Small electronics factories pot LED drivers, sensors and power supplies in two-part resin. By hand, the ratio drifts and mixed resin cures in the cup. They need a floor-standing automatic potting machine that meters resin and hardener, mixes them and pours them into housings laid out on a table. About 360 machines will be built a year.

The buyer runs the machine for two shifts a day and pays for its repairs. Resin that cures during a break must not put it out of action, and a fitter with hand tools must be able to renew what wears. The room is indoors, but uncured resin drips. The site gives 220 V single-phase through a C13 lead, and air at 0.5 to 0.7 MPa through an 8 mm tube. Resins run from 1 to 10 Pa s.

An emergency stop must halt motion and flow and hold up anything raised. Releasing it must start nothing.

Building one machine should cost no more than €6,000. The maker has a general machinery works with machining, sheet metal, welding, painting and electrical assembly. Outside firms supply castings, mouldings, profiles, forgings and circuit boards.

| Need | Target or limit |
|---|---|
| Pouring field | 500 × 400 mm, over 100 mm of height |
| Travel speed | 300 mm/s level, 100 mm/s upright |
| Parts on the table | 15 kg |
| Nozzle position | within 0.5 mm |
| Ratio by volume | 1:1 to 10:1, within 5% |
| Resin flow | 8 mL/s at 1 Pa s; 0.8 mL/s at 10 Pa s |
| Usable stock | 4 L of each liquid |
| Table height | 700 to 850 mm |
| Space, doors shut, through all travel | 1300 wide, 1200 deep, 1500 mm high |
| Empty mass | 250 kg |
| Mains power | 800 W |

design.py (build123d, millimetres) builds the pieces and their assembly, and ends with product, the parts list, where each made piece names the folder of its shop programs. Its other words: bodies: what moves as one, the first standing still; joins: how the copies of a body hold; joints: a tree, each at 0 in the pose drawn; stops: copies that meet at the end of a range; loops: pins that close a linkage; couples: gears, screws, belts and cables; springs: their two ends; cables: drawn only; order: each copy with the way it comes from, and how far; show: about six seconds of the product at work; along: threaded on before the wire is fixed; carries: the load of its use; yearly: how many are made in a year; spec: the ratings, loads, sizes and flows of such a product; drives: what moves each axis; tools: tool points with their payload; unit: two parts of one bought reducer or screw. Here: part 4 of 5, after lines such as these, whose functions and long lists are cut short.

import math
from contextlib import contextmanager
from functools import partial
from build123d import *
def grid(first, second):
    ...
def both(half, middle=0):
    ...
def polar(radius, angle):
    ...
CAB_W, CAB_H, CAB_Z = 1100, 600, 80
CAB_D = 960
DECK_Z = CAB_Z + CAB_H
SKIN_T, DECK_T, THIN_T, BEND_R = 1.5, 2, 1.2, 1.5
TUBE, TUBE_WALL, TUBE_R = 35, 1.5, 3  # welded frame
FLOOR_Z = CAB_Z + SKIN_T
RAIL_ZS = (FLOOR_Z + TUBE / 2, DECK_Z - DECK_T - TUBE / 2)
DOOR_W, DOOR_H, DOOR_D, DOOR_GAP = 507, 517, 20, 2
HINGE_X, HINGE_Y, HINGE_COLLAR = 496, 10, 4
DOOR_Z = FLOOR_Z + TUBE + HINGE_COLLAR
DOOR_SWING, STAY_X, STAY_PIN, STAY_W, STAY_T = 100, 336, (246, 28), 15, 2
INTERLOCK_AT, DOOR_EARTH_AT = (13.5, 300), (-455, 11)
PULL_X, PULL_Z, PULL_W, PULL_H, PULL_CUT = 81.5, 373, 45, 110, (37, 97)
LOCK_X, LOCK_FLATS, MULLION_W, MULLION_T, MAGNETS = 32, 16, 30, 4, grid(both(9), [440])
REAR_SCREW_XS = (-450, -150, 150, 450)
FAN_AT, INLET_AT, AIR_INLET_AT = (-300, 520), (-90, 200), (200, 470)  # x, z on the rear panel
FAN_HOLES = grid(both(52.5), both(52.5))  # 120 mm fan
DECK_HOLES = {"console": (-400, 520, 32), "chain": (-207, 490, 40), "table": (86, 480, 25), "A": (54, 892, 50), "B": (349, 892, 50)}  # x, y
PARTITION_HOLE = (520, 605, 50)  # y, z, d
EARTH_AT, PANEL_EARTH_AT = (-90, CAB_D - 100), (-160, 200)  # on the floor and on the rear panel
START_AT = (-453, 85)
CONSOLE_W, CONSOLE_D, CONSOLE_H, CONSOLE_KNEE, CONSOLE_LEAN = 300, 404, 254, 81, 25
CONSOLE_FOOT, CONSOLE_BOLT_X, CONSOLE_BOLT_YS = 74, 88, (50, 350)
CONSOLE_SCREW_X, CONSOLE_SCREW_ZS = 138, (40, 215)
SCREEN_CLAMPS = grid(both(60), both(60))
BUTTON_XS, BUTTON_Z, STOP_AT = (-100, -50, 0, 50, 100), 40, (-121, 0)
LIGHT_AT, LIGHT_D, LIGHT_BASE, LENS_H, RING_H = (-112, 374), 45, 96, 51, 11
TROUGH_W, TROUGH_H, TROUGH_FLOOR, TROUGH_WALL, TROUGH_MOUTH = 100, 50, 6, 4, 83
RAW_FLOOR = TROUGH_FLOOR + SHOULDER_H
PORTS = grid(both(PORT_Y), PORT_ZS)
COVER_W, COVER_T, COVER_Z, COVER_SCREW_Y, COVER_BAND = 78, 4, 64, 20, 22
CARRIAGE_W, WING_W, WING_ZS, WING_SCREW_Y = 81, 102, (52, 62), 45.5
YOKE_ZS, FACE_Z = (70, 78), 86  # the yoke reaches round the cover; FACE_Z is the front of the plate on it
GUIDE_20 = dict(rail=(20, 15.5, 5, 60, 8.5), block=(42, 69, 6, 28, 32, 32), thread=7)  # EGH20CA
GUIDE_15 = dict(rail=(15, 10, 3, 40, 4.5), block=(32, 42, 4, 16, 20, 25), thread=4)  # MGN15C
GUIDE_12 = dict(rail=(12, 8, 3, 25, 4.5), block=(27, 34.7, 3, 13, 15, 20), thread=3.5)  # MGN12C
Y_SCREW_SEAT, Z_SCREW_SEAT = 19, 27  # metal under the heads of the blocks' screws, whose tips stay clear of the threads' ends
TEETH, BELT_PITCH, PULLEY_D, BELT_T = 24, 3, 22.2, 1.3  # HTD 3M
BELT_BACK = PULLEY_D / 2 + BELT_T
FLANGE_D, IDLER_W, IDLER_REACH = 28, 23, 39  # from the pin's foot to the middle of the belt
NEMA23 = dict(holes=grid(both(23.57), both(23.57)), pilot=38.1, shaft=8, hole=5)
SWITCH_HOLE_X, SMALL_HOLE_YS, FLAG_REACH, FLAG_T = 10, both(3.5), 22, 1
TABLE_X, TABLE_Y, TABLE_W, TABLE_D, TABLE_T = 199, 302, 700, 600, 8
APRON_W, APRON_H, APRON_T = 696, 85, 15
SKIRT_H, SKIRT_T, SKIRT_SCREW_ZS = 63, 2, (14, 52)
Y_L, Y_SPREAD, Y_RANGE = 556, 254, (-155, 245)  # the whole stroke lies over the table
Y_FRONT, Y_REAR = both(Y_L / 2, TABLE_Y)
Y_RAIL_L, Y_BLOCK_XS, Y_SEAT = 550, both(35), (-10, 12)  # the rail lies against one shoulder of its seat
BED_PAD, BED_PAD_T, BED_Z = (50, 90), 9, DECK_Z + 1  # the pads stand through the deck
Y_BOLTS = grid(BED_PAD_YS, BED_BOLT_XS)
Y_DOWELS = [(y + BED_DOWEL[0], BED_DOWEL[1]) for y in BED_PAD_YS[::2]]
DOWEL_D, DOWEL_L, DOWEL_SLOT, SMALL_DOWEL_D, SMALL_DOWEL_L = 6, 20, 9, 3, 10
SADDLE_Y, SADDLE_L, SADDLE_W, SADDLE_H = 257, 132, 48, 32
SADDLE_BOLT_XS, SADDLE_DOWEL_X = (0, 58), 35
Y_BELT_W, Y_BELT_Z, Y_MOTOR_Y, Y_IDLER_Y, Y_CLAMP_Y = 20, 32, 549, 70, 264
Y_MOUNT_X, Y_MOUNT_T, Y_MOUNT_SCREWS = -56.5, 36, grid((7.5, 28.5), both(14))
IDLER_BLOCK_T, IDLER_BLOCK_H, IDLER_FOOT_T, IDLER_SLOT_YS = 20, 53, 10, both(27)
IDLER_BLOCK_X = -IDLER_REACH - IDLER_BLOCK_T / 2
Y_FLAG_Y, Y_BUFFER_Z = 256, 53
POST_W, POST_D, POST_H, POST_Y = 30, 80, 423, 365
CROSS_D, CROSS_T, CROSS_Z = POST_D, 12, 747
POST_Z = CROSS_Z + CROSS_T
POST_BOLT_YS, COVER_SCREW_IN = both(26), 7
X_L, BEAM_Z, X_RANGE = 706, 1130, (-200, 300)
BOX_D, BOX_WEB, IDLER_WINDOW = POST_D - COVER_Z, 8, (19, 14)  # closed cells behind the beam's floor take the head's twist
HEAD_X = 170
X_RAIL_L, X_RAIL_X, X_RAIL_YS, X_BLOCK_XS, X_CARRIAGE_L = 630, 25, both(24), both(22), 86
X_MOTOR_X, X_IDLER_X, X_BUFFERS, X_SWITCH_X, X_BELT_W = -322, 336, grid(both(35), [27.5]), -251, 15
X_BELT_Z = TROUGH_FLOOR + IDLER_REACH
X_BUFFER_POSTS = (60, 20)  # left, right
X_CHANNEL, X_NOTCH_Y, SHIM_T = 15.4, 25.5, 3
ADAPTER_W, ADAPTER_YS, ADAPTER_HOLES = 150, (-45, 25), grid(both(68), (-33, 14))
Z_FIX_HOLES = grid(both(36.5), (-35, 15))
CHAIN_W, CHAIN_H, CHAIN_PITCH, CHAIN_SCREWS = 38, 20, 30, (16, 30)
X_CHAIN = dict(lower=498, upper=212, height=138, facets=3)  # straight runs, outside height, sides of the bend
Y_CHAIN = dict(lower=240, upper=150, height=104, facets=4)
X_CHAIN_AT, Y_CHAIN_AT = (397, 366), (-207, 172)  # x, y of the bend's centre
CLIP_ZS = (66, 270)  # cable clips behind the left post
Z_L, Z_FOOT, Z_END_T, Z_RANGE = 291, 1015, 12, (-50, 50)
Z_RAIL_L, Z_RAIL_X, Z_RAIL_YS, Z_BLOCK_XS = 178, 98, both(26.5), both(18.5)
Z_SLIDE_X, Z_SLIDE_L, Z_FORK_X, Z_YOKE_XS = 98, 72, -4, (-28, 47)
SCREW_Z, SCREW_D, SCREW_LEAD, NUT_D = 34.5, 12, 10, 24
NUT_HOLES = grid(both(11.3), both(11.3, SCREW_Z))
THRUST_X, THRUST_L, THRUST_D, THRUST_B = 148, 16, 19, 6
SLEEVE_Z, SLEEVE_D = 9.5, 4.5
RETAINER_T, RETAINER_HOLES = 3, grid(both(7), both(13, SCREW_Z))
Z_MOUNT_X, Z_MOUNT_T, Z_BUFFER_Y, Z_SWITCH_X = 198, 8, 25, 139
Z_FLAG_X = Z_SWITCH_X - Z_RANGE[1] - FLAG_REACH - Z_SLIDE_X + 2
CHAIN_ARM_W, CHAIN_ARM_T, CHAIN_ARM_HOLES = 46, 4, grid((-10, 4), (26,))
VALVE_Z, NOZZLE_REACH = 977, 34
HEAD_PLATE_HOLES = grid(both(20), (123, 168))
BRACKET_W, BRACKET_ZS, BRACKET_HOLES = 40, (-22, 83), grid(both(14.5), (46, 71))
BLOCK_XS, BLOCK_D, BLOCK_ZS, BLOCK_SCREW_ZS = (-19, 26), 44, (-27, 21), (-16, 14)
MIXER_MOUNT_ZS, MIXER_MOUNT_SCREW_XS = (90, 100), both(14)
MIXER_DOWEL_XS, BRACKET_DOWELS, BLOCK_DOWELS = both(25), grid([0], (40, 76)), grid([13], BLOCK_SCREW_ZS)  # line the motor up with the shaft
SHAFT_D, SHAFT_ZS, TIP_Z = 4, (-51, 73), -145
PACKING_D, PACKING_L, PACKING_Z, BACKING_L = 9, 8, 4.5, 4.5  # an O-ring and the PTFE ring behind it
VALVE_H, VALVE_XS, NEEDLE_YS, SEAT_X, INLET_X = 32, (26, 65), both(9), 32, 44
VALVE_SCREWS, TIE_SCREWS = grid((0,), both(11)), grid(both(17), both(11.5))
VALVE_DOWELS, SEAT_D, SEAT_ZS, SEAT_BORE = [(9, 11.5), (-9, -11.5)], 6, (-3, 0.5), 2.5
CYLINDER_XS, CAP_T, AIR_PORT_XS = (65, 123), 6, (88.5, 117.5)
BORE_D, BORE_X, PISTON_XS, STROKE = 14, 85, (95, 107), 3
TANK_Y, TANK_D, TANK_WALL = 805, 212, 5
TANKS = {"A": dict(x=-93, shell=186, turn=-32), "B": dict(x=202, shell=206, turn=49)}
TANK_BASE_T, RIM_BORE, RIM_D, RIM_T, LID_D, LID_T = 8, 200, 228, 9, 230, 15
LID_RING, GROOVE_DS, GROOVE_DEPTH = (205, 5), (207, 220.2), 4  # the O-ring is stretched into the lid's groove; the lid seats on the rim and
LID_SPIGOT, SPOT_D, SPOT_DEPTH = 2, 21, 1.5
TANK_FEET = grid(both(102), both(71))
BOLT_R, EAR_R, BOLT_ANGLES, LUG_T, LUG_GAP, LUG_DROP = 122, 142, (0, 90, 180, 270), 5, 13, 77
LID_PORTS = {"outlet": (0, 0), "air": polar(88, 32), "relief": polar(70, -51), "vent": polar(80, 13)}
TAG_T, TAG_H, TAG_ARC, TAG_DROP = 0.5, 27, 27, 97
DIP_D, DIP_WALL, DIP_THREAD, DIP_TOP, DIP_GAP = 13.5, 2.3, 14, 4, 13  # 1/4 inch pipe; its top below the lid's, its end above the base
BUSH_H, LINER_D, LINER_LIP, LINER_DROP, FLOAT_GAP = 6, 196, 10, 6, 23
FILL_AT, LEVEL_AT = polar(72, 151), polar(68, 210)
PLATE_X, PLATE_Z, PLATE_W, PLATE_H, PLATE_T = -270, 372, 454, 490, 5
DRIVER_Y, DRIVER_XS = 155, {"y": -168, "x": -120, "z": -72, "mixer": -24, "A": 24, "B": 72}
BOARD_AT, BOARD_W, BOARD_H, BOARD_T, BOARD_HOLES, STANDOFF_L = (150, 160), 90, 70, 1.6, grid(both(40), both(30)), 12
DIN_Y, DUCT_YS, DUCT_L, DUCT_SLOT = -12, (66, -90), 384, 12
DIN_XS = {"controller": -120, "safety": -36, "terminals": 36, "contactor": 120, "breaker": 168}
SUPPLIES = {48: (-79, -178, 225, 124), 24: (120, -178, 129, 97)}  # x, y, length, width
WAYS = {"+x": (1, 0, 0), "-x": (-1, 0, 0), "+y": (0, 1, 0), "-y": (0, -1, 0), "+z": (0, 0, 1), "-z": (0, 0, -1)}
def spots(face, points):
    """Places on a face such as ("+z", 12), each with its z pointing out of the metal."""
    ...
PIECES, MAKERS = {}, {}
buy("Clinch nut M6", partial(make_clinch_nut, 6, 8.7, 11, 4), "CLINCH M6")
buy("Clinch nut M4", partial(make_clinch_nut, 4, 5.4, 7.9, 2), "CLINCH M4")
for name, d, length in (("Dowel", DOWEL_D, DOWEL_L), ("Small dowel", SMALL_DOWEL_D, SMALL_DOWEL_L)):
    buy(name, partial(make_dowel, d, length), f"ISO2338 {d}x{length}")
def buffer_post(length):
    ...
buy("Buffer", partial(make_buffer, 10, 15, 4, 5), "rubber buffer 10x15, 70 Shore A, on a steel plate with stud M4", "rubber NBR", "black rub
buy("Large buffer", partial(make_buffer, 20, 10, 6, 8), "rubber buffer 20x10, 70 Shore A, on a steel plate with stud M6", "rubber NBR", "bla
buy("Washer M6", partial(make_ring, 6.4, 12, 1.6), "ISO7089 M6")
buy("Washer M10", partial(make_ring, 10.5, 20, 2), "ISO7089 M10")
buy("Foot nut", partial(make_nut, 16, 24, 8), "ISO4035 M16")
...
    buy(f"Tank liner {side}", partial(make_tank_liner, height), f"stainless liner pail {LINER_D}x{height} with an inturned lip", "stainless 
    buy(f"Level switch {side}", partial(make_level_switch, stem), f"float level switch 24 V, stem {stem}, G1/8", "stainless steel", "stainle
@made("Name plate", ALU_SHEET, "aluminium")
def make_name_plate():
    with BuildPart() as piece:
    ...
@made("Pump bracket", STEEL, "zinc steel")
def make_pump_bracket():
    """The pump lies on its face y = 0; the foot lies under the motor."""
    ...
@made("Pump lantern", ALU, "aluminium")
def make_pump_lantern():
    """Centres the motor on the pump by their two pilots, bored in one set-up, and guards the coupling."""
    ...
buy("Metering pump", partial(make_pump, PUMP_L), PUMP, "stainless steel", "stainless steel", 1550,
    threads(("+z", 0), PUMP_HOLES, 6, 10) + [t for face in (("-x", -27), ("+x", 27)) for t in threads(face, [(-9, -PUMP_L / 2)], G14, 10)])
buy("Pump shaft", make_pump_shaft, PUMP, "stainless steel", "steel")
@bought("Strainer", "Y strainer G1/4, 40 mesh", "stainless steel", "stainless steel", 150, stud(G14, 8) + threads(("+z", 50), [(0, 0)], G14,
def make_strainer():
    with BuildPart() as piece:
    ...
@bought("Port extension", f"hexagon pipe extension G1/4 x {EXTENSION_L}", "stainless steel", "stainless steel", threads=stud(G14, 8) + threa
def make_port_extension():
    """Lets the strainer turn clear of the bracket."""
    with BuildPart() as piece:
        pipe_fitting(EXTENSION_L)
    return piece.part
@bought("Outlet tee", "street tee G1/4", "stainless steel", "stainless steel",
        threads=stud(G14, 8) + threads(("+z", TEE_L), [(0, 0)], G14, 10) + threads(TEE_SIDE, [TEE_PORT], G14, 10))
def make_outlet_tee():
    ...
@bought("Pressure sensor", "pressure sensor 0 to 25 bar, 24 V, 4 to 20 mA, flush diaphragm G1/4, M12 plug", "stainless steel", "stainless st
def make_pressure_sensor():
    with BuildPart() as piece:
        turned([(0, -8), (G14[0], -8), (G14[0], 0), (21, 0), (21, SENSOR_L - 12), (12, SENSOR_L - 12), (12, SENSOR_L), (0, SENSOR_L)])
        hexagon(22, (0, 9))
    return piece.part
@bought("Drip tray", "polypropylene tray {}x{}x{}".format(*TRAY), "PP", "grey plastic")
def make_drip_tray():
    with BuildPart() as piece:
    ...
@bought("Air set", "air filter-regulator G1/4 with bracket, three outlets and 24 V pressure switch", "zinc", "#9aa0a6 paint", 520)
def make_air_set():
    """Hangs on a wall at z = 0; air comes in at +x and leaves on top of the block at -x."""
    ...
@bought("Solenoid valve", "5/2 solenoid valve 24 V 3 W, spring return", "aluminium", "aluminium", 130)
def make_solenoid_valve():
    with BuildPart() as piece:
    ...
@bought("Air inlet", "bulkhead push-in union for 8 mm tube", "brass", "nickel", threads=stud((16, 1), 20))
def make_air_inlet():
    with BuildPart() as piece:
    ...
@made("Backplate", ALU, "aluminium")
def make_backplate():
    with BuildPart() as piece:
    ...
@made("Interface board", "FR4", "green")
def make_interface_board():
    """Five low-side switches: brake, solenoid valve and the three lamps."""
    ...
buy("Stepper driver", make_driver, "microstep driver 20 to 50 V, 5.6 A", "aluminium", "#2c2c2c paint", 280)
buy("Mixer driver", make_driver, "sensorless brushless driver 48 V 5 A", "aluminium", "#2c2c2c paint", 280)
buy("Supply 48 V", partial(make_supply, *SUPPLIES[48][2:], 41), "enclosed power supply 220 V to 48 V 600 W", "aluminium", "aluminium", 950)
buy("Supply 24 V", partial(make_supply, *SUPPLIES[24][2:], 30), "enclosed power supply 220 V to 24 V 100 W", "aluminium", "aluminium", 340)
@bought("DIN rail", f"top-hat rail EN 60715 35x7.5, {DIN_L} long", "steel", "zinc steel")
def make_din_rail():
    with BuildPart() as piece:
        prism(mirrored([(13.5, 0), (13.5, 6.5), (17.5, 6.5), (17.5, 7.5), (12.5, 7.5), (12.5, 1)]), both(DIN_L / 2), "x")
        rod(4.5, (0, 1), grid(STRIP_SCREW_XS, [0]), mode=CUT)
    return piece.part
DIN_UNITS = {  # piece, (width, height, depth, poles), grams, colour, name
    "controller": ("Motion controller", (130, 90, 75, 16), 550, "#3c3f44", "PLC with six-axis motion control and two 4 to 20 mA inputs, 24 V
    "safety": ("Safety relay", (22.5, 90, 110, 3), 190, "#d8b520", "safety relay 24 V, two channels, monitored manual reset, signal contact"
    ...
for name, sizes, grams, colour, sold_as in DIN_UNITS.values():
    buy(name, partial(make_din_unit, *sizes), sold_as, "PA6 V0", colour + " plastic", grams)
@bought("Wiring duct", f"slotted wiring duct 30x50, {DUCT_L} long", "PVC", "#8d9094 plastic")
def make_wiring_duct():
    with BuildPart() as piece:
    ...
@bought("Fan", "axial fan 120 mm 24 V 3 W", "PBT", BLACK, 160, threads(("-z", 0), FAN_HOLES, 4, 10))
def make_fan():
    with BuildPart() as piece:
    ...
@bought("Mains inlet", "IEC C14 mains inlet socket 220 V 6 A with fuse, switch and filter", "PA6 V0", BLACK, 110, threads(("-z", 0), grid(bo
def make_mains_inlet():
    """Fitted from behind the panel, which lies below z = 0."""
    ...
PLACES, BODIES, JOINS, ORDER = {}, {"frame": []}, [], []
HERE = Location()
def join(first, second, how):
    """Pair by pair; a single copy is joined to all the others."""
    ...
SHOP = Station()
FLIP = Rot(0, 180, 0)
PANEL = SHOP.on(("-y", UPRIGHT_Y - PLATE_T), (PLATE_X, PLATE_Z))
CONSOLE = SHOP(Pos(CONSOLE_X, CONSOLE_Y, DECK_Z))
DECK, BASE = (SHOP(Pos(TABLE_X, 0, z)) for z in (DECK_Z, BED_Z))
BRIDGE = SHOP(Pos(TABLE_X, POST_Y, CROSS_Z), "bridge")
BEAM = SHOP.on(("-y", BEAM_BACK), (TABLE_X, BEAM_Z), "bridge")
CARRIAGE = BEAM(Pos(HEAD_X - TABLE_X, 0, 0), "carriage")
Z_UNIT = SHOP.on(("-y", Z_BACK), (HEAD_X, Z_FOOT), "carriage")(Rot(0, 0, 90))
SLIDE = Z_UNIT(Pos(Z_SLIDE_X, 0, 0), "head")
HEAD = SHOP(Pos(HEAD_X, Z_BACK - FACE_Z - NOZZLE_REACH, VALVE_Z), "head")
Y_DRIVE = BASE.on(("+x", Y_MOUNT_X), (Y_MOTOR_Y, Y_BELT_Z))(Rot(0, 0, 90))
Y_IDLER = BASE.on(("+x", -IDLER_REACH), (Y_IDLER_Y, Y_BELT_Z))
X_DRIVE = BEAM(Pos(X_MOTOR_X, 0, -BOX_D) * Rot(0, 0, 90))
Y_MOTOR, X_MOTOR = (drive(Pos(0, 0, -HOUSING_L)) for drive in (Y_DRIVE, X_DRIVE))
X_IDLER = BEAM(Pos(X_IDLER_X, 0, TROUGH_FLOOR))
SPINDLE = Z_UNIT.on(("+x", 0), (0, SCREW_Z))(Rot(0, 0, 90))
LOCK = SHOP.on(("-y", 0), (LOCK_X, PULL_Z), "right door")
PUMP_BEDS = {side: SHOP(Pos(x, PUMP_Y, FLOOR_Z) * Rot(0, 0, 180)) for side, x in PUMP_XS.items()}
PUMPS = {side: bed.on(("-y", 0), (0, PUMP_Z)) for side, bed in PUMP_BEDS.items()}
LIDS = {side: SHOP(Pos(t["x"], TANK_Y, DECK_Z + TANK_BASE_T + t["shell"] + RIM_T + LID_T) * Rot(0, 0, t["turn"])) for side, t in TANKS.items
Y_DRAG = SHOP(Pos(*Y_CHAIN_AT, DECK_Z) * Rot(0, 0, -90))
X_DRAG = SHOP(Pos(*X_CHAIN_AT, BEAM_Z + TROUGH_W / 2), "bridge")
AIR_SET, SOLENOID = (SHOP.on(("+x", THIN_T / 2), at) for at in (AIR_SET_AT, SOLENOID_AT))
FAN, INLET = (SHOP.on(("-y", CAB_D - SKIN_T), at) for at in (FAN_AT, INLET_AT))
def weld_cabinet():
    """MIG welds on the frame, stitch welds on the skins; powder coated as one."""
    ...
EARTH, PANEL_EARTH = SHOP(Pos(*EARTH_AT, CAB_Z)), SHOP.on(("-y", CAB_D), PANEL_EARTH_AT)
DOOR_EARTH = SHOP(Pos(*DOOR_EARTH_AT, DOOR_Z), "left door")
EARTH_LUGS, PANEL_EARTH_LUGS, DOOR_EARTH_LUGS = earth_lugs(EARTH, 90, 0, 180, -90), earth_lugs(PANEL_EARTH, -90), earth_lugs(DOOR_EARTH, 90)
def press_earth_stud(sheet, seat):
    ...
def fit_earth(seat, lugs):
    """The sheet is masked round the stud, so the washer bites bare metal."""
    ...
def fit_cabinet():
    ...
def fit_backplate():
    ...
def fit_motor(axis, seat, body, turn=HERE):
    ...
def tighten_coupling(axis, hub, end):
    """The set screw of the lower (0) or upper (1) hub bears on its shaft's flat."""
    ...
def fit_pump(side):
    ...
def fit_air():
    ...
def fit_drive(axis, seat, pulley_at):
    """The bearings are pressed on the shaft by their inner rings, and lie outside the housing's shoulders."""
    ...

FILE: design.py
def fit_idler(axis, seat):
    wheel = seat(Pos(0, 0, PIN_SHOULDER), f"{axis} idler")
    seat.put("Idler pin")
    with seat.group(f"{axis} idler"):
        idler = wheel.put("Idler")
        for z, way in ((0, "-z"), (IDLER_W - 5, "+z")):
            outer = wheel.copy("Idler bearing outer", Pos(0, 0, z))
            wheel.step(outer + wheel(body=seat.body).copy("Idler bearing inner", Pos(0, 0, z)), way)
            join(idler, outer, "press")
    seat.screws("Button", 5, 8, ("+z", PIN_L))


def fit_switch(seat):
    seat.put("Home switch")
    seat.screws("Button", 3, 8, ("+z", 3), grid([SWITCH_HOLE_X], SMALL_HOLE_YS))


def fit_flag(seat, length=6):
    seat.put("Home flag", way="-z")
    seat.screws("Button", 3, length, ("-z", -FLAG_T), grid([0], SMALL_HOLE_YS))


Y_SWITCH = DECK(Pos(IDLER_BLOCK_X, Y_IDLER_Y + SWITCH_HOLE_X, IDLER_BLOCK_H) * Rot(0, 0, -90))


def fit_guides(axis, bed, guide, length, middle, rail_ys, rider, block_xs, screw_length):
    _, height, m, _, sunk = guide["rail"]
    bed.put(f"{axis} rail", [Pos(middle, y, TROUGH_FLOOR) for y in rail_ys])
    bed.screws("Cap", m, screw_length, ("+z", TROUGH_FLOOR + height - sunk), grid(rail_holes(guide, length, middle), rail_ys))
    for x in block_xs:
        rider.put(f"{axis} block", [Pos(x, y, TROUGH_FLOOR) for y in rail_ys], "+x", 450)

def fit_y_axis():
    for k, x in enumerate(both(Y_SPREAD)):
        bed = BASE(Pos(x, TABLE_Y, 0) * Rot(0, 0, 90))
        rider = bed(Pos(SADDLE_Y - TABLE_Y, 0, 0), "bridge")
        saddle = rider(Pos(0, 0, TROUGH_FLOOR + GUIDE_20["block"][3]))
        join([f"Deck pad-{3 * k + n}" for n in (1, 3)], bed.fit("Dowel", ("+z", -BED_PAD_T), Y_DOWELS), "press")
        bed.put("Y trough")
        bed.screws("Button", 6, 16, ("+z", RAW_FLOOR), Y_BOLTS)
        fit_guides("Y", bed, GUIDE_20, Y_RAIL_L, 0, [0], rider, Y_BLOCK_XS, 12)
        seat = saddle.put("Y saddle")
        saddle.screws("Cap", 5, 25, ("+z", Y_SCREW_SEAT), block_holes(GUIDE_20, Y_BLOCK_XS))
        join(seat, saddle.put("Dowel", Pos(SADDLE_DOWEL_X, 0, SADDLE_H - 10)), "press")
    with BASE.group("y idler block"):
        DECK.put("Y idler block", Pos(IDLER_BLOCK_X, Y_IDLER_Y))
        fit_idler("y", Y_IDLER)
        Y_IDLER.screws("Cap", 6, 20, ("-z", 9 - IDLER_BLOCK_T))
        fit_switch(Y_SWITCH)
    SHOP.screws("Cap", 6, 20, ("+z", DECK_Z + IDLER_FOOT_T), IDLER_BOLTS)
    for piece, at in (("Front apron", Pos(0, Y_FRONT - APRON_T)), ("Rear apron", Pos(0, Y_REAR + APRON_T) * Rot(0, 0, 180))):
        end = BASE(at)
        end.put(piece, way="-y")
        end.screws("Cap", 5, 25, ("-y", 5.5), APRON_HOLES)
        end.fit("Large buffer", ("+y", APRON_T), grid(both(Y_SPREAD), [Y_BUFFER_Z]))
    with BASE.group("y drive"):
        BASE.put("Y motor mount", Pos(Y_MOUNT_X, Y_MOTOR_Y, Y_BELT_Z))
        fit_drive("Y", Y_DRIVE, Pos(0, 0, 8.5 + Y_BELT_W / 2 - Y_MOUNT_X) * Rot(180, 0, 0))
    end.screws("Cap", 5, 16, ("-y", 6.5), Y_MOUNT_HOLES)
    Y_IDLER.put("Y belt", Pos(0, 0, IDLER_REACH), in_place="threaded")


def build_beam():
    join(BEAM.put("Beam"), BEAM.put("Long lead sleeve", Pos(X_SWITCH_X, 0, -BOX_D), "-z"), "press")
    fit_guides("X", BEAM, GUIDE_15, X_RAIL_L, X_RAIL_X, X_RAIL_YS, CARRIAGE, X_BLOCK_XS, 12)
    fit_switch(BEAM(Pos(X_SWITCH_X, 0, TROUGH_FLOOR) * Rot(0, 0, 180)))
    fit_drive("X", X_DRIVE, Pos(0, 0, BOX_D + X_BELT_Z - 8.5 - X_BELT_W / 2))
    fit_idler("x", X_IDLER)
    X_IDLER.fit("Washer M6", ("-z", -TROUGH_FLOOR))
    X_IDLER.screws("Cap", 6, 16, ("-z", -TROUGH_FLOOR - 1.6))
    foot = TROUGH_FLOOR + GUIDE_15["block"][3]
    with CARRIAGE.group("x carriage"):
        CARRIAGE.put("X carriage")
        fit_flag(CARRIAGE(Pos(0, 0, foot) * Rot(0, 0, 180)))
    CARRIAGE.screws("Cap", 3, 6, ("+z", foot + 2.5), block_holes(GUIDE_15, X_BLOCK_XS, X_RAIL_YS))
    BEAM.put("X belt", Pos(X_MOTOR_X, 0, X_BELT_Z), in_place="threaded")
    CARRIAGE.put("Belt shim", spots(("+y", BELT_BACK), [(0, X_BELT_Z)]))
    CARRIAGE.put("Belt clamp", spots(("+y", PULLEY_D / 2), [(0, X_BELT_Z)]))
    CARRIAGE.screws("Cap", 3, 20, ("+y", X_NOTCH_Y), X_CLAMP_HOLES)


def fit_bridge():
    with BRIDGE.group("bridge"):
        plate = BRIDGE.put("Cross plate")
        join(plate, BRIDGE.put("Dowel", [Pos(x, 0, 1) for x in POST_XS]), "press")
        for piece, x in zip(("Left post", "Right post"), POST_XS):
            BRIDGE.put(piece, Pos(x, 0, CROSS_T))
        BRIDGE.screws("Cap", 8, 20, ("-z", 7), grid(POST_XS, POST_BOLT_YS))
        BRIDGE.put("Y clamp block", Pos(0, Y_CLAMP_Y - POST_Y, -CLAMP_BLOCK_H) * Rot(0, 0, 90), "-z")
        BRIDGE.screws("Cap", 4, 16, ("+z", CROSS_T - 4.5), CROSS_BLOCK_HOLES)
        fit_flag(BRIDGE(Pos(IDLER_BLOCK_X, Y_FLAG_Y - POST_Y) * Rot(0, 0, -90)))
    BRIDGE.screws("Cap", 6, 16, ("+z", CROSS_T - 6.5), CROSS_BOLTS)
    BASE(body="bridge").put("Belt clamp", Pos(0, Y_CLAMP_Y, Y_BELT_Z + PULLEY_D / 2) * Rot(0, 0, 90), path=[[50, 0, 0], [0, -60, 0], [0, 0, 100]])
    BRIDGE.screws("Cap", 3, 40, ("+z", CROSS_T - 1.5), CROSS_CLAMP_HOLES)
    with SHOP.group("beam"):
        build_beam()
    for way, x in zip(("-x", "+x"), both(X_L / 2 + POST_W - 5.5)):
        BEAM.screws("Cap", 5, 40, (way, x), PORTS)
    for way, side, length in zip(("+x", "-x"), (-1, 1), X_BUFFER_POSTS):
        BEAM.fit(buffer_post(length), (way, side * X_L / 2), X_BUFFERS)
        BEAM.fit("Buffer", (way, side * (X_L / 2 - length)), X_BUFFERS)
    BEAM.put("Beam cover", Pos(0, 0, COVER_Z))
    BEAM.screws("Button", 4, 12, ("+z", COVER_Z + COVER_T), X_COVER_HOLES)
    CARRIAGE.put("X yoke")
    CARRIAGE.screws("Cap", 4, 20, ("+z", YOKE_ZS[1] - 4.5), grid(X_BLOCK_XS, both(WING_SCREW_Y)))


def build_z_unit():
    turning, foot = SPINDLE(body="z screw"), TROUGH_FLOOR + GUIDE_12["block"][3]
    hub, motor = turning(Pos(0, 0, SHOULDER + 20.5)), Z_UNIT.on(("-x", Z_MOUNT_X + Z_MOUNT_T), (0, SCREW_Z))(Rot(0, 0, -90))
    join(Z_UNIT.put("Z trough"), Z_UNIT.fit("Slot grommet", ("-z", 0), [Z_CABLE_SLOT]), "press")
    fit_guides("Z", Z_UNIT, GUIDE_12, Z_RAIL_L, Z_RAIL_X, Z_RAIL_YS, SLIDE, Z_BLOCK_XS, 8)
    fit_switch(Z_UNIT(Pos(Z_SWITCH_X, 0, TROUGH_FLOOR) * Rot(0, 0, 180)))
    with Z_UNIT.group("z spindle"):
        SLIDE.put("Z slide")
        fit_flag(SLIDE(Pos(Z_FLAG_X, 0, foot)), 4)
        SPINDLE.step(turning.copy("Ball screw") + SPINDLE(body="head").copy("Ball nut", Pos(0, 0, Z_SLIDE_X - Z_SLIDE_L / 2)), "-z", 200)
        SLIDE.screws("Cap", 3, 14, ("-x", -Z_SLIDE_L / 2 - 8), NUT_HOLES)
        inner = turning.copy("Tail bearing inner", Pos(0, 0, -5))  # pressed on by its inner ring, while the screw's other end is bare
        SPINDLE.step(SPINDLE.copy("Tail bearing outer", Pos(0, 0, -5)) + inner, "-z")
        join(["Ball screw-1"], inner, "press")
        with SPINDLE.group("thrust block"):
            join(Z_UNIT.put("Thrust block", Pos(THRUST_X, 0)), Z_UNIT.fit("Lead sleeve", ("+x", THRUST_X), [(0, SLEEVE_Z)]), "press")
            for z in (SHOULDER, SHOULDER + THRUST_B):
                SPINDLE.step(SPINDLE.copy("Thrust bearing outer", Pos(0, 0, z)) + turning.copy("Thrust bearing inner", Pos(0, 0, z)))
            Z_UNIT.put("Bearing retainer", Pos(THRUST_X + THRUST_L, 0), "+x")
            Z_UNIT.screws("Cap", 3, 8, ("+x", THRUST_X + THRUST_L + RETAINER_T), RETAINER_HOLES)
        turning.put("Bearing nut", Pos(0, 0, THRUST_X + THRUST_L))
        hub.put("Z coupling")
    SLIDE.screws("Cap", 3, 30, ("+z", foot + Z_SCREW_SEAT), block_holes(GUIDE_12, Z_BLOCK_XS, Z_RAIL_YS))
    with SPINDLE.group("z drive"):
        Z_UNIT.put("Z motor mount", Pos(Z_MOUNT_X, 0))
        Z_UNIT.fit("Buffer", ("-x", Z_MOUNT_X), [(Z_BUFFER_Y, SCREW_Z)])
        fit_motor("Z", motor, "z screw")
        motor.screws("Cap", 4, 12, ("-z", -5), NEMA23["holes"])
    Z_UNIT.screws("Cap", 4, 12, ("-z", 0), THRUST_SCREWS + Z_MOUNT_SCREWS)
    for end in (0, 1):
        tighten_coupling("Z", hub, end)
    with SPINDLE.group("z tail", "-z"):
        Z_UNIT.put("Z bottom plate", Pos(-Z_END_T, 0))
        Z_UNIT.fit("Buffer", ("+x", 0), [(Z_BUFFER_Y, SCREW_Z)])
    Z_UNIT.put("Z top plate", Pos(Z_L, 0), "+x")
    for face in (("-x", 5.5 - Z_END_T), ("+x", Z_L + Z_END_T - 5.5)):
        Z_UNIT.screws("Cap", 5, 20, face, PORTS)
    CARRIAGE.put("Adapter plate", way="-z")
    CARRIAGE.screws("Cap", 5, 8, ("-z", YOKE_ZS[1] + 5.3), Z_FIX_HOLES)
    Z_UNIT.put("Z cover", Pos(0, 0, COVER_Z))
    Z_UNIT.screws("Button", 4, 12, ("+z", COVER_Z + COVER_T), Z_COVER_HOLES)
    SLIDE.put("Z yoke")
    SLIDE.screws("Cap", 4, 20, ("+z", YOKE_ZS[1] - 4.5), grid(Z_BLOCK_XS, both(WING_SCREW_Y)))


def side_port(k, x):
    """An elbow's seat on the valve's front (0) or back (1), its hose leaving upward."""
    return HEAD.on(VALVE_SIDES[k], (x, 0))(Rot(0, 0, 180 * k))


def fit_stem_seals(way, floor, points):
    groove = PACKING_L - BACKING_L
    HEAD.fit("Stem O-ring", (way, floor + groove / 2), points)
    HEAD.fit("Backing ring", (way, floor + groove), points)


def press_dowels(into, face, points):
    way, level = face
    join(into, HEAD.fit("Small dowel", (way, level - sum(WAYS[way]) * SMALL_DOWEL_L / 2), points), "press")


def build_valve():
    mixing = HEAD.put("Mixing block")
    join(mixing, HEAD.put("Shaft bush", Pos(0, 0, SPIGOT_Z + SHAFT_SEAL[1]), "-z") + HEAD.put("Shaft seal", Pos(0, 0, SPIGOT_Z), "-z"), "press")
    press_dowels(mixing, ("+y", BLOCK_D / 2), BLOCK_DOWELS)
    fit_stem_seals("+z", PACKING_Z, [(0, 0)])
    HEAD.put("Gland", Pos(0, 0, PACKING_Z + PACKING_L))
    with HEAD.group("valve body", "+x"):
        body = HEAD.put("Valve body")
        join(body, HEAD.fit("Valve seat", ("+x", SEAT_X), NEEDLES, 60), "press")
        press_dowels(body, ("+x", VALVE_XS[1]), VALVE_DOWELS)
        HEAD.fit("O-ring 4", ("-x", VALVE_XS[0] + 0.6), NEEDLES)
        fit_stem_seals("+x", VALVE_XS[1] - PACKING_L, NEEDLES)
    HEAD.screws("Cap", 4, 40, ("+x", VALVE_XS[1] - 6), VALVE_SCREWS)
    with HEAD.group("air cylinder", "+x"):
        HEAD.put("Air cylinder")
        HEAD.fit("O-ring 4", ("-x", CYLINDER_XS[0] + 1), NEEDLES)
    for side, spot in zip("AB", NEEDLES):
        needle = HEAD.on(("+x", 0), spot, f"needle {side}")
        with needle.group(f"needle {side}"):
            needle.put("Piston", Pos(0, 0, PISTON_XS[0]))
            needle.put("O-ring 11", Pos(0, 0, PISTON_XS[0] + sum(PISTON_GROOVE[1:]) / 2), "-z")
            needle.put("Valve needle", Pos(0, 0, SEAT_X), "-z")
    HEAD.fit("Valve spring", ("+x", PISTON_XS[1]), NEEDLES)
    HEAD.fit("O-ring 14", ("+x", CYLINDER_XS[1] - 0.6), NEEDLES)
    cap = ("+x", CYLINDER_XS[1] + CAP_T)
    HEAD.put("Cylinder cap", Pos(CYLINDER_XS[1], 0), "+x")
    HEAD.screws("Cap", 4, 70, cap, TIE_SCREWS)
    HEAD.fit("Thread seal", cap, NEEDLES)
    HEAD.fit("Lock nut M5", ("+x", cap[1] + 1), NEEDLES)
    HEAD.fit("Stroke screw", ("+x", PISTON_XS[1] + STROKE + 25), NEEDLES)
    for k in (0, 1):
        side_port(k, INLET_X).put("Glue elbow")
        for x in AIR_PORT_XS:
            side_port(k, x).put("Air elbow")
    HEAD.put("Valve bracket", Pos(0, BLOCK_D / 2), "+y")
    HEAD.screws("Cap", 4, 14, ("+y", NOZZLE_REACH - 4.5), grid([0], BLOCK_SCREW_ZS))


SPLITTERS = [HEAD(Pos(x, 0, 56) * Rot(0, lean, 0)) for x, lean in ((101, 15), (117, 0))]


def fit_head():
    mixer = HEAD(Rot(0, 0, -90), "mixer")
    hub, motor = mixer(Pos(0, 0, SHAFT_ZS[1] - 11)), HEAD(Pos(0, 0, MIXER_MOUNT_ZS[1]) * Rot(180, 0, 0))
    with HEAD.group("head plate", "-y"):
        press_dowels(HEAD.put("Head plate", Pos(0, NOZZLE_REACH)), ("-y", NOZZLE_REACH), HEAD_PLATE_DOWELS)
        HEAD.put("Mixer motor mount", Pos(0, 0, MIXER_MOUNT_ZS[0]), "-y")
        HEAD.screws("Cap", 4, 12, ("+y", NOZZLE_REACH + 3.5), MIXER_MOUNT_HOLES)
    HEAD.screws("Cap", 5, 10, ("-y", NOZZLE_REACH + 5), HEAD_PLATE_HOLES)
    with HEAD.group("valve", "-y"):
        build_valve()
    HEAD.screws("Cap", 4, 14, ("-y", BLOCK_D / 2 + 4.5), BRACKET_HOLES)
    mixer.put("Mixer shaft", Pos(0, 0, SHAFT_ZS[0]), "+z", 260)
    hub.put("Mixer coupling")
    fit_motor("Mixer", motor, "mixer", Rot(0, 0, 90))
    motor.screws("Bright cap", 4, 12, ("-z", -5), NEMA23["holes"])
    for end in (0, 1):
        tighten_coupling("Mixer", hub, end)
    outlet = Pos(0, 0, SPIGOT_Z)
    with HEAD.group("mixer tube", path=[[0, 0, -25], [0, -200, 0]]):
        HEAD.step(HEAD.copy("Mixer tube", outlet) + mixer.copy("Mixing element", outlet))
        HEAD.put("Mixer nut", outlet, "-z")
    for splitter in SPLITTERS:
        splitter.put("Air splitter", way="-y")
    upper, lower = (Vector(x, HEAD.where(0, 0, 0)[1], z) for x, z in AIR_SLEEVE[-2:])
    SHOP(Plane(lower + (upper - lower) * 0.3, x_dir=(0, -1, 0), z_dir=upper - lower).location, "head").put("Cable tie", in_place="tied")


def fit_table():
    table = BASE(Pos(0, TABLE_Y))
    for way, side in (("-x", -1), ("+x", 1)):
        table.put("Side skirt", Pos(side * (APRON_W + SKIRT_T) / 2, 0), way, 60)
        table.screws("Button", 4, 10, (way, side * (APRON_W / 2 + SKIRT_T)), SKIRT_HOLES)
    table.put("Table", Pos(0, 0, APRON_H), "-y", 650)
    table.screws("Countersunk", 4, 16, ("+z", APRON_H + TABLE_T), TABLE_SCREWS)


def fit_chains():
    post = BRIDGE(Pos(POST_XS[0], 0, CROSS_T))
    for piece, drag, chain, rider in (("Y chain", Y_DRAG, Y_CHAIN, "bridge"), ("X chain", X_DRAG, X_CHAIN, "carriage")):
        drag.step(drag.copy(piece) + drag(body=rider).copy(f"{piece} end", Pos(-chain["upper"], 0, chain["height"])))
        drag.screws("Button", 4, 8, ("+z", 3), [(-chain["lower"] - x, 0) for x in CHAIN_SCREWS])
    bracket = post(Pos(-POST_W / 2, 0, Y_CHAIN_TOP))
    bracket.put("Y chain bracket", way="-x")
    bracket.screws("Button", 4, 10, ("-x", -CHAIN_BRACKET_T), grid(Y_CHAIN_SCREW_YS, [20]))
    bracket.screws("Button", 4, 6, ("+z", CHAIN_BRACKET_T), grid([-Y_CHAIN_REACH], Y_CHAIN_SCREW_YS))
    post.fit("Cable clip", ("+y", POST_D / 2), grid([10], CLIP_ZS))
    post.screws("Button", 4, 10, ("+y", POST_D / 2 + 2), grid([10], CLIP_ZS))
    arm = SHOP(Pos(HEAD_X, Z_BACK, Z_FOOT + Z_L + Z_END_T), "carriage")
    arm.put("X chain arm")
    arm.screws("Button", 4, 12, ("+z", CHAIN_ARM_T), CHAIN_ARM_ROOTS)
    arm.screws("Button", 4, 8, ("+z", CHAIN_ARM_T), CHAIN_ARM_ENDS)


def fit_panel_part(seat, parts, neck, t, beyond=None):
    """A unit goes through the sheet from outside, and takes its ring nut behind."""
    seat.step([name for piece, at in parts for name in seat.copy(piece, at)], "+z", 60)
    seat.fit(ring_nut(neck, 1), ("-z", -t), travel=45, beyond=beyond)


STOP_BUTTON, STACK_LIGHT = CONSOLE(SLOPE * Pos(*STOP_AT)), CONSOLE(Pos(*LIGHT_AT, CONSOLE_H))
SMALL_BUTTONS = [CONSOLE.on(("-y", 0), (x, BUTTON_Z)) for x in BUTTON_XS]
BUTTON_COLOURS, RESET = ("Red", "Red", "Red", "Green", "Red"), "Green"
START_BUTTON = SHOP(Pos(*START_AT, DECK_Z))


def fit_console():
    with CONSOLE.group("console"):
        hood = CONSOLE.put("Console hood")
        for piece, way, x in zip(("Console left side", "Console right side"), ("-x", "+x"), both(CONSOLE_BOLT_X)):
            with CONSOLE.group(piece.lower(), way):
                cheek = CONSOLE.put(piece)
                join(cheek, CONSOLE.fit("Clinch nut M6", ("+z", SKIN_T), grid([x], CONSOLE_BOLT_YS), 15), "press")
            join(hood, cheek, "weld")  # TIG, ground flush
        slope = CONSOLE(SLOPE)
        slope.step(slope.copy("Touch screen") + slope.copy("Screen glass"))
        slope.put("Screen clamp", [Pos(x, y) * Rot(0, 0, 180 * (y < 0)) for x, y in SCREEN_CLAMPS], "-z", 40)
        slope.screws("Button", 4, 10, ("-z", -30), SCREEN_CLAMPS)
        fit_panel_part(STOP_BUTTON, [("Stop button", HERE), ("Stop mushroom", HERE)], 22, SKIN_T, (120, CONSOLE_D, 0))
        for seat, colour in zip(SMALL_BUTTONS, BUTTON_COLOURS):
            fit_panel_part(seat, [(f"{colour} button", HERE)], 16, SKIN_T)
        tiers = [Pos(0, 0, LIGHT_BASE + k * (RING_H + LENS_H)) for k in range(len(LENSES) + 1)]
        lenses = [(lens, at * Pos(0, 0, RING_H)) for lens, at in zip(LENSES, tiers)]
        fit_panel_part(STACK_LIGHT, [("Light base", HERE), ("Light ring", tiers[:-1]), *lenses, ("Light cap", tiers[-1])], 22, SKIN_T)
        CONSOLE.put("Console back", Pos(0, CONSOLE_D - SKIN_T), "+y")
        CONSOLE.screws("Tapping", 4.2, 9.5, ("+y", CONSOLE_D), grid(both(CONSOLE_SCREW_X), CONSOLE_SCREW_ZS))
    SHOP.screws("Cap", 6, 10, ("-z", DECK_Z - DECK_T), CONSOLE_BOLTS)
    fit_panel_part(START_BUTTON, [("Start button", HERE)], 22, DECK_T)


def lid_port(side, spot, turn=0):
    """A fitting's seat on a lid; it is screwed in until it faces the front."""
    return SHOP(Pos(*LIDS[side].where(*spot, 0)) * Rot(0, 0, turn))


OUTLETS = {side: lid_port(side, LID_PORTS["outlet"], turn)(Pos(0, 0, BUSH_H)) for side, turn in (("A", 0), ("B", -55))}


def fit_tank(side):
    tank, lid = SHOP(Pos(TANKS[side]["x"], TANK_Y, DECK_Z)), LIDS[side]
    rim_z = TANK_BASE_T + TANKS[side]["shell"]
    pins = [lid(Rot(0, 0, turn) * Pos(BOLT_R, 0, -LUG_DROP)) for turn in BOLT_ANGLES]
    with tank.group(f"tank {side}", "+z", 300):
        shell = tank.put(f"Tank {side} shell", Pos(0, 0, TANK_BASE_T))
        base = tank.put("Tank base", way="-z")
        join(shell, base + tank.put("Tank rim", Pos(0, 0, rim_z)), "weld")  # MIG all round
        for pin in pins:
            join(shell, pin.put("Tank lug", [Pos(0, y) for y in both((LUG_GAP + LUG_T) / 2)], "+x"), "weld")
        for pin in pins:
            pin.put("Swing bolt", way="+x")
            head = pin.on(("+y", LUG_GAP / 2 + LUG_T))(Rot(0, 0, 180))
            head.put("Clevis pin")
            head.put("E-clip", Pos(0, 0, -PIN_GRIP - 1), "-x", 40)
        join(shell, tank.put("Name plate", Pos(0, 0, rim_z - TAG_DROP) * Rot(0, 0, -101), "-y"), "glue")
    for foot in TANK_FEET:
        tank.screws("Cap", 6, 16, ("+z", TANK_BASE_T), [foot])
    join(tank.put(f"Tank liner {side}", Pos(0, 0, TANK_BASE_T), "+z", 300), base, "rests")
    with lid.group(f"lid {side}", "+z", 300):
        lid.put("Tank lid", Pos(0, 0, -LID_T))
        lid.put("Lid O-ring", Pos(0, 0, GROOVE_DEPTH / 2 - LID_T), "-z", 20)
        lid.put(f"Level switch {side}", Pos(*LEVEL_AT, -LID_T - LID_SPIGOT), "-z", 40)
        lid.put("Tank bush")
        outlet = OUTLETS[side]
        outlet.step(outlet.copy("Outlet valve") + outlet.copy("Outlet lever", Pos(0, -16, OUTLET_STEM_Z)))
        lid.put(f"Dip tube {side}", Pos(0, 0, -DIP_TOP), "-z", 220)
        lid.put("Vent cock", Pos(*LID_PORTS["vent"]))
        relief = lid_port(side, LID_PORTS["relief"])
        valve, cap = relief.copy("Relief valve"), relief.copy("Relief cap", Pos(0, 0, 12))
        relief.step(valve + cap)
        join(valve, cap, "press")
        air = lid_port(side, LID_PORTS["air"])
        gauge = air.on(("-y", -16), (0, REGULATOR_Z))
        air.step(air.copy("Regulator") + air.copy("Regulator ring", spots(("-x", -22), [(0, REGULATOR_Z)])) + gauge.copy("Gauge") + gauge.copy("Gauge bezel", Pos(0, 0, 24)))
        fill = lid_port(side, FILL_AT)
        fill.step(fill.copy("Fill plug") if side == "A" else fill.copy("Fill valve") + fill.copy("Fill lever", Pos(0, 28, 80) * FLIP))
    bolts = [pin.where(0, 0, LUG_DROP - SPOT_DEPTH) for pin in pins]
    SHOP.put("Washer M10", [Pos(*at) for at in bolts])
    SHOP.put("Ring nut", [Pos(*at) * Pos(0, 0, 2) * Rot(0, 0, 70 * (side == "B" and at[0] > TANKS[side]["x"])) for at in bolts])


STAYS = {f"{name} door": SHOP(Pos(side * STAY_X, HINGE_Y, DOOR_Z + SKIN_T), f"{name} stay")(Rot(0, 0, math.degrees(math.atan2(STAY_PIN[1] - HINGE_Y, side * (STAY_PIN[0] - STAY_X)))))
         for name, side in (("left", -1), ("right", 1))}


def hang_doors():
    plug = LOCK(body="lock")
    SHOP.fit("Door magnet", ("-y", DOOR_D), [(x, FLOOR_Z + TUBE + z) for x, z in MAGNETS])
    for piece, side in (("Left door", -1), ("Right door", 1)):
        leaf = SHOP(body=piece.lower())
        stay = STAYS[piece.lower()]
        with leaf.group(piece.lower(), path=[[0, -30, 0], [25 * side, 0, 0], [0, -150, 0]]):
            pan = leaf.put(piece, Pos(0, 0, DOOR_Z))
            join(pan, leaf.put("Door stud", Pos(side * STAY_X, HINGE_Y, DOOR_Z), "-z", 20), "press")
            join(pan, leaf.fit("Door pull", ("-y", 0), [(side * PULL_X, PULL_Z)]), "snap")
            stay.put("Door stay")
            stay(body=leaf.body).put("Stay nut", Pos(0, 0, STAY_T + 0.3))
            if side < 0:
                join(pan, leaf.put("Door stud", spots(("+x", -DOOR_GAP / 2 - SKIN_T), [(INTERLOCK_AT[0], DOOR_Z + INTERLOCK_AT[1])]), "-x", 20), "press")
                press_earth_stud(pan, DOOR_EARTH)
                fit_earth(DOOR_EARTH, DOOR_EARTH_LUGS)
            else:
                LOCK.step(LOCK.copy("Lock body") + plug.copy("Lock plug"))
                LOCK.fit(ring_nut(19, 1), ("-z", -SKIN_T))
        for face in (("+z", DOOR_Z), ("-z", RAIL_ZS[1] - TUBE / 2 - HINGE_COLLAR)):
            SHOP.fit("Hinge pin", face, [(side * HINGE_X, HINGE_Y)], beyond=(12 * side, CAB_D + 50, 0))
        SHOP.fit("Hinge pin", ("+z", DOOR_Z), [(side * STAY_PIN[0], STAY_PIN[1])], DOOR_H - 7, (0, CAB_D, 0))
    plug.fit("Lock cam", ("-z", -CAM_Y), beyond=(440, CAB_D, 0))
    plug.screws("Button", 4, 8, ("-z", -CAM_Y - 2), beyond=(440, CAB_D, 0))


def close_cabinet():
    with SHOP.group("rear panel", "+y"):
        press_earth_stud(SHOP.put("Rear panel", Pos(0, CAB_D - SKIN_T, CAB_Z)), PANEL_EARTH)
        fit_earth(PANEL_EARTH, PANEL_EARTH_LUGS)
        FAN.put("Fan")
        FAN.screws("Button", 4, 10, ("-z", -SKIN_T), FAN_HOLES)
        INLET.put("Mains inlet")
        INLET.screws("Button", 3, 8, ("-z", -SKIN_T), grid(both(20), [0]))
        fit_panel_part(SHOP.on(("+y", CAB_D), AIR_INLET_AT), [("Air inlet", HERE)], 16, SKIN_T)
    SHOP.screws("Tapping", 4.2, 13, ("+y", CAB_D), grid(REAR_SCREW_XS, RAIL_ZS))


def put_together():
    weld_cabinet()
    fit_cabinet()
    fit_backplate()
    for side in PUMPS:
        fit_pump(side)
    fit_air()
    fit_y_axis()
    fit_bridge()
    with CARRIAGE.group("z unit"):
        build_z_unit()
    CARRIAGE.screws("Cap", 5, 10, ("+z", FACE_Z - 5), ADAPTER_HOLES)
    fit_head()
    fit_table()
    fit_chains()
    fit_console()
    for side in TANKS:
        fit_tank(side)
    hang_doors()
    close_cabinet()

def copies(piece):
    shape = MAKERS[piece]()
    return [place * shape for place in PLACES[piece]]


put_together()


# ================================================================ cables, hoses and air tubes
CABLES = []
WIRE, SIGNAL, HOSE, AIR = "black rubber", "grey plastic", "#d6d2ca plastic", "#3a62b0 plastic"


def via(station, *corners):
    return [(station.body, Vector(station.where(*c))) for c in corners]


def rounded(route, radius):
    """Straight runs between the corners, with bends of that radius."""
    bodies, corners = zip(*route)
    ways = [(b - a).normalized() for a, b in zip(corners, corners[1:])]
    runs = [(b - a).length for a, b in zip(corners, corners[1:])]
    wanted = [0, *(radius * math.tan(math.radians(a.get_angle(b)) / 2) for a, b in zip(ways, ways[1:])), 0]
    points = [(bodies[0], corners[0], ways[0])]
    for k in range(1, len(corners) - 1):
        if wanted[k] < 0.3:
            points.append((bodies[k], corners[k], ways[k]))
            continue
        back = wanted[k] * min(1, *((runs[j] - 0.6) / (wanted[j] + wanted[j + 1]) for j in (k - 1, k)))
        half = math.radians(ways[k - 1].get_angle(ways[k])) / 2
        crown = corners[k] + (ways[k] - ways[k - 1]).normalized() * back * math.tan(half / 2)
        points += [(bodies[k], corners[k] - ways[k - 1] * back, ways[k - 1]), (bodies[k], crown, (ways[k - 1] + ways[k]).normalized()), (bodies[k], corners[k] + ways[k] * back, ways[k])]
    return points + [(bodies[-1], corners[-1], ways[-1])]


def lay(d, finish, route, arch=(), tail=(), bend=3.2):
    """A run with bends of so many diameters; where it goes on in a free arch, the tail is its far end."""
    points = rounded(route, bend * d)
    if arch:
        free = [route[-1], *arch, tail[0]]
        points += [(body, p, ((p - a).normalized() + (b - p).normalized()).normalized()) for (_, a), (body, p), (_, b) in zip(free, free[1:], free[2:])] + rounded(tail, bend * d)
    CABLES.append({"d": d, "finish": finish, "through": [[body, [round(v, 2) for v in p], [round(v, 4) for v in way]] for body, p, way in points]})


def din_edge(unit, side):
    return DIN_Y + side * DIN_UNITS[unit][1][1] / 2


def terminal(unit, pole, out, top):
    """From a terminal on a rail unit's upper shoulder, forward and then up to the level top."""
    width, _, depth, poles = DIN_UNITS[unit][1]
    x, y = DIN_XS[unit] + (pole + 0.5) * width / poles - width / 2, din_edge(unit, 1) - 8
    return via(PANEL, (x, y, max(depth - 18, 46)), (x, y, out), (x, top - PLATE_Z, out))


def driver_plug(axis, out, top):
    x = DRIVER_XS[axis] + 11
    return via(PANEL, (x, DRIVER_Y + 56, out), (x, top - PLATE_Z, out))


BOARD_PLUGS = {"supply": (-18, -27), "inputs": (2, -27), "stop": (22, -27), "brake": (-22, 27), "valve": (-6, 27), "lamps": (16, 27)}
BOARD_TOP = STANDOFF_L - PLATE_T + BOARD_T


def board_plug(name, out, to_y):
    x, y = (a + b for a, b in zip(BOARD_AT, BOARD_PLUGS[name]))
    return via(PANEL, (x, y, BOARD_TOP), (x, y, out), (x, to_y, out))


def wire_backplate():
    """Through the ducts: each wire leaves by a slot, and keeps its own level. Brown (live) and red (plus) are single cores of 2.5 mm2,
    and each has its return beside it, light blue (neutral) or dark blue (0 V); grey and black leads have two cores or more."""
    def ducted(finish, duct, start, end, level, aside=0):
        lane = DUCT_YS[duct] - aside
        lay(4, finish, via(PANEL, (*start, level), (start[0], lane, level), (end[0], lane, level), (*end, level)))
        if finish in returns:
            ducted(returns[finish], duct, start, end, level + 4, 5)

    red, brown = "red plastic", "brown plastic"
    returns = {brown: "#6fa8dc plastic", red: "#1f3472 plastic"}
    feeds = ((-12, 11), (0, 15), (12, 19), (24, 23), (72, 11), (48, 19))  # slot, level
    pulses = ((-120, 27), (-144, 31), (-132, 35), (-108, 39), (-96, 43), (-84, 31))
    for x, (feed, feed_level), (pulse, pulse_level) in zip(DRIVER_XS.values(), feeds, pulses):
        plug = (x + DUCT_SLOT, DRIVER_Y - 56)
        ducted(red, 0, (feed, din_edge("terminals", 1)), plug, feed_level)
        ducted(SIGNAL, 0, (pulse, din_edge("controller", 1)), plug, pulse_level)
    tops = {volts: y + width / 2 for volts, (_, y, _, width) in SUPPLIES.items()}
    under = lambda unit, x: (x, din_edge(unit, -1))
    for finish, start, end, level in ((brown, under("breaker", 180), (144, tops[24]), 12), (brown, under("breaker", 168), under("contactor", 132), 36),
                                      (brown, under("contactor", 120), (24, tops[48]), 24), (red, (-36, tops[48]), under("terminals", 12), 12),
                                      (red, (108, tops[24]), under("terminals", 72), 16), (red, under("terminals", -12), under("controller", -84), 28),
                                      (red, under("terminals", 0), under("safety", -36), 36), (SIGNAL, under("safety", -36), under("contactor", 108), 44),
                                      (SIGNAL, under("contactor", 108), under("safety", -36), 48),  # the mirror contact, in the reset loop
                                      (SIGNAL, under("safety", -36), under("controller", -96), 24)):  # tells the controller of a stop
        ducted(finish, 1, start, end, level)
    for finish, plug, unit, x, level in ((WIRE, "supply", "terminals", 60, 40), (WIRE, "stop", "safety", -36, 35), (SIGNAL, "inputs", "controller", -72, 47)):
        lay(4, finish, board_plug(plug, level, DUCT_YS[0]) + via(PANEL, (x, DUCT_YS[0], level), (x, din_edge(unit, 1), level)))
    lay(6, WIRE, via(INLET, (0, 8, 55), (0, 8, 160)) + via(PANEL, (245, DUCT_YS[0], -80), (245, DUCT_YS[0], 30), (168, DUCT_YS[0], 30), (168, din_edge("breaker", 1), 30)))
    earth = "#7fa82a plastic"
    supply, rail, bond, strap, panel, leaf = (via(lug, (36, 0, BARREL_D / 2), (12, 0, BARREL_D / 2)) for lug in EARTH_LUGS + PANEL_EARTH_LUGS + DOOR_EARTH_LUGS)
    lay(3, earth, via(INLET, (0, -12, 55), (0, -12, 70)) + supply)
    lay(3, earth, terminal("terminals", 17, 100, 300) + via(SHOP, (-20, 540, FLOOR_Z + 4), (-20, EARTH_AT[1], FLOOR_Z + 4)) + rail)
    lay(3, earth, bond[::-1] + panel)
    lay(3, earth, strap[::-1] + via(SHOP, *[(x, y, FLOOR_Z + 3) for x, y in ((-130, 500), (-130, 200), (-460, 300), (-455, 120))]) + leaf)  # with slack for the door
    lay(3, WIRE, terminal("terminals", 0, 90, 626) + via(FAN, (0, 626 - FAN_AT[1], 18), (0, 60, 18)))


def through_partition(k, to_x=40):
    y, z = (a + b for a, b in zip(PARTITION_HOLE, polar(15, 36 * k)))
    return via(SHOP, (-30, y, z), (to_x, y, z))


def through_deck(name, dx, dy, low, high):
    x, y, _ = DECK_HOLES[name]
    return via(SHOP, (x + dx, y + dy, low), (x + dx, y + dy, high))


def through_chain(drag, chain, rider, side):
    """Along the chain's pins, side off its middle."""
    pins = chain_pins(**chain)
    bend = [(x, side, z) for x, z in pins if x > -1]
    return via(drag, (pins[0][0], side, pins[0][1])) + via(drag(body=rider), *bend, (pins[-1][0] - 20, side, pins[-1][1]))


def wire_bridge():
    post_x, back = TABLE_X + POST_XS[0], POST_Y + POST_D / 2
    riding, top = SHOP(body="bridge"), BEAM_Z + TROUGH_W / 2

    def to_post(side, column, row, low):
        x, y = post_x - 10 + 5.5 * column, back + 4.5 + 6 * row
        return (through_deck("chain", side, 0, low, DECK_Z + CHAIN_H / 2) + through_chain(Y_DRAG, Y_CHAIN, "bridge", side)
                + via(riding, (Y_CHAIN_AT[0] + side, y, DECK_Z + Y_CHAIN["height"] - CHAIN_H / 2), (x, y, POST_Z + CLIP_ZS[0] - 22), (x, y, POST_Z + CLIP_ZS[1] + 30)))

    def to_z_unit(side, column, row, low):
        route = to_post(side, column, row, low)
        x, y, _ = route[-1][1]
        entry = X_CHAIN_AT[0] - X_CHAIN["lower"] - 24 + side
        return (route + via(riding, (x, y, top - 24), (entry, y, top + CHAIN_H / 2), (entry, X_CHAIN_AT[1] + side, top + CHAIN_H / 2))
                + through_chain(X_DRAG, X_CHAIN, "carriage", side))

    def from_chain(side, v):
        return via(Z_UNIT, (Z_L + Z_END_T - CHAIN_H / 2, v, Z_BACK - X_CHAIN_AT[1] - side))

    socket = Z_MOUNT_X + Z_MOUNT_T + MOTORS["Z"][3]
    lay(5, WIRE, driver_plug("x", 60, 612) + to_post(11, 0, 1, 612) + via(X_MOTOR, (-35, 58, -66), (0, 58, -66), (0, 36.5, -66)))
    lay(3, SIGNAL, terminal("controller", 8, 95, 606) + to_post(6.5, 2, 0, 606) + via(BEAM, (X_SWITCH_X, -60, -BOX_D - 11), (X_SWITCH_X, 0, -BOX_D - 11), (X_SWITCH_X, 0, TROUGH_FLOOR)))
    lay(5, WIRE, driver_plug("z", 60, 618) + to_z_unit(-11, 0, 0, 618) + from_chain(-11, 34) + via(Z_UNIT, (socket + 2, 34, -14), (socket + 2, 34, 26.5)))
    lay(3, WIRE, board_plug("brake", 40, 606 - PLATE_Z) + to_z_unit(-6.5, 1, 0, 606) + from_chain(-6.5, 34) + via(Z_UNIT, (socket - 4, 34, -14), (socket - 4, 34, 26.5)))
    lay(3, SIGNAL, terminal("controller", 9, 100, 600) + to_z_unit(-3, 1, 1, 600) + from_chain(-3, 34)
        + via(Z_UNIT, (socket - 10, 34, -14), (socket - 10, 34, 13), (Z_MOUNT_X - 5, 35, 11), (Z_MOUNT_X - 5, 0, SLEEVE_Z), (Z_SWITCH_X + 3, 0, SLEEVE_Z)))
    lay(5, WIRE, driver_plug("mixer", 60, 612) + to_z_unit(2, 2, 1, 612) + from_chain(2, 46) + via(Z_UNIT, (278, 56, -25), (258, 60, 0)),
        via(Z_UNIT, (232, 66, 30), (195, 62, 70)) + via(HEAD, (-47, -30, 196), (-26, -95, 175)), via(HEAD, (0, -85, 132), (0, -38, 128)))  # bowed out for the Z stroke
    lay(5, WIRE, driver_plug("y", 66, 628) + through_partition(2) + through_deck("table", 0, 0, 620, BED_Z + Y_BELT_Z) + via(Y_MOTOR, (0, 69, -90), (0, 36.5, -90)))
    lay(3, SIGNAL, terminal("controller", 10, 105, 594) + through_partition(4) + through_deck("table", 0, -5.5, 620, DECK_Z + 9)
        + via(Y_SWITCH, (0, -55, -44), (0, -22, 2), (0, -6.7, 2)))


def wire_console():
    screen = CONSOLE(SLOPE)
    ends = [(5, terminal("controller", 0, 90, 600), via(screen, (0, -42, -65), (0, -42, -34))),
            (4, terminal("safety", 1, 125, 590), via(STOP_BUTTON, (0, 0, -65), (0, 0, -36))),
            (4, board_plug("lamps", 50, 634 - PLATE_Z), via(STACK_LIGHT, (0, 0, -45), (0, 0, -12))),
            *[(3, terminal("safety", 0, 118, 590) if colour == RESET else terminal("controller", 1 + k, 110, 590), via(seat, (0, 0, -65), (0, 0, -36)))
              for k, (seat, colour) in enumerate(zip(SMALL_BUTTONS, BUTTON_COLOURS))]]
    for k, (d, start, end) in enumerate(ends):
        lay(d, SIGNAL, start + through_deck("console", *polar(8, 45 * k), 634, DECK_Z + 30) + end)
    lay(3, SIGNAL, terminal("controller", 6, 110, 615) + via(START_BUTTON, (0, 0, -65), (0, 0, -36)))
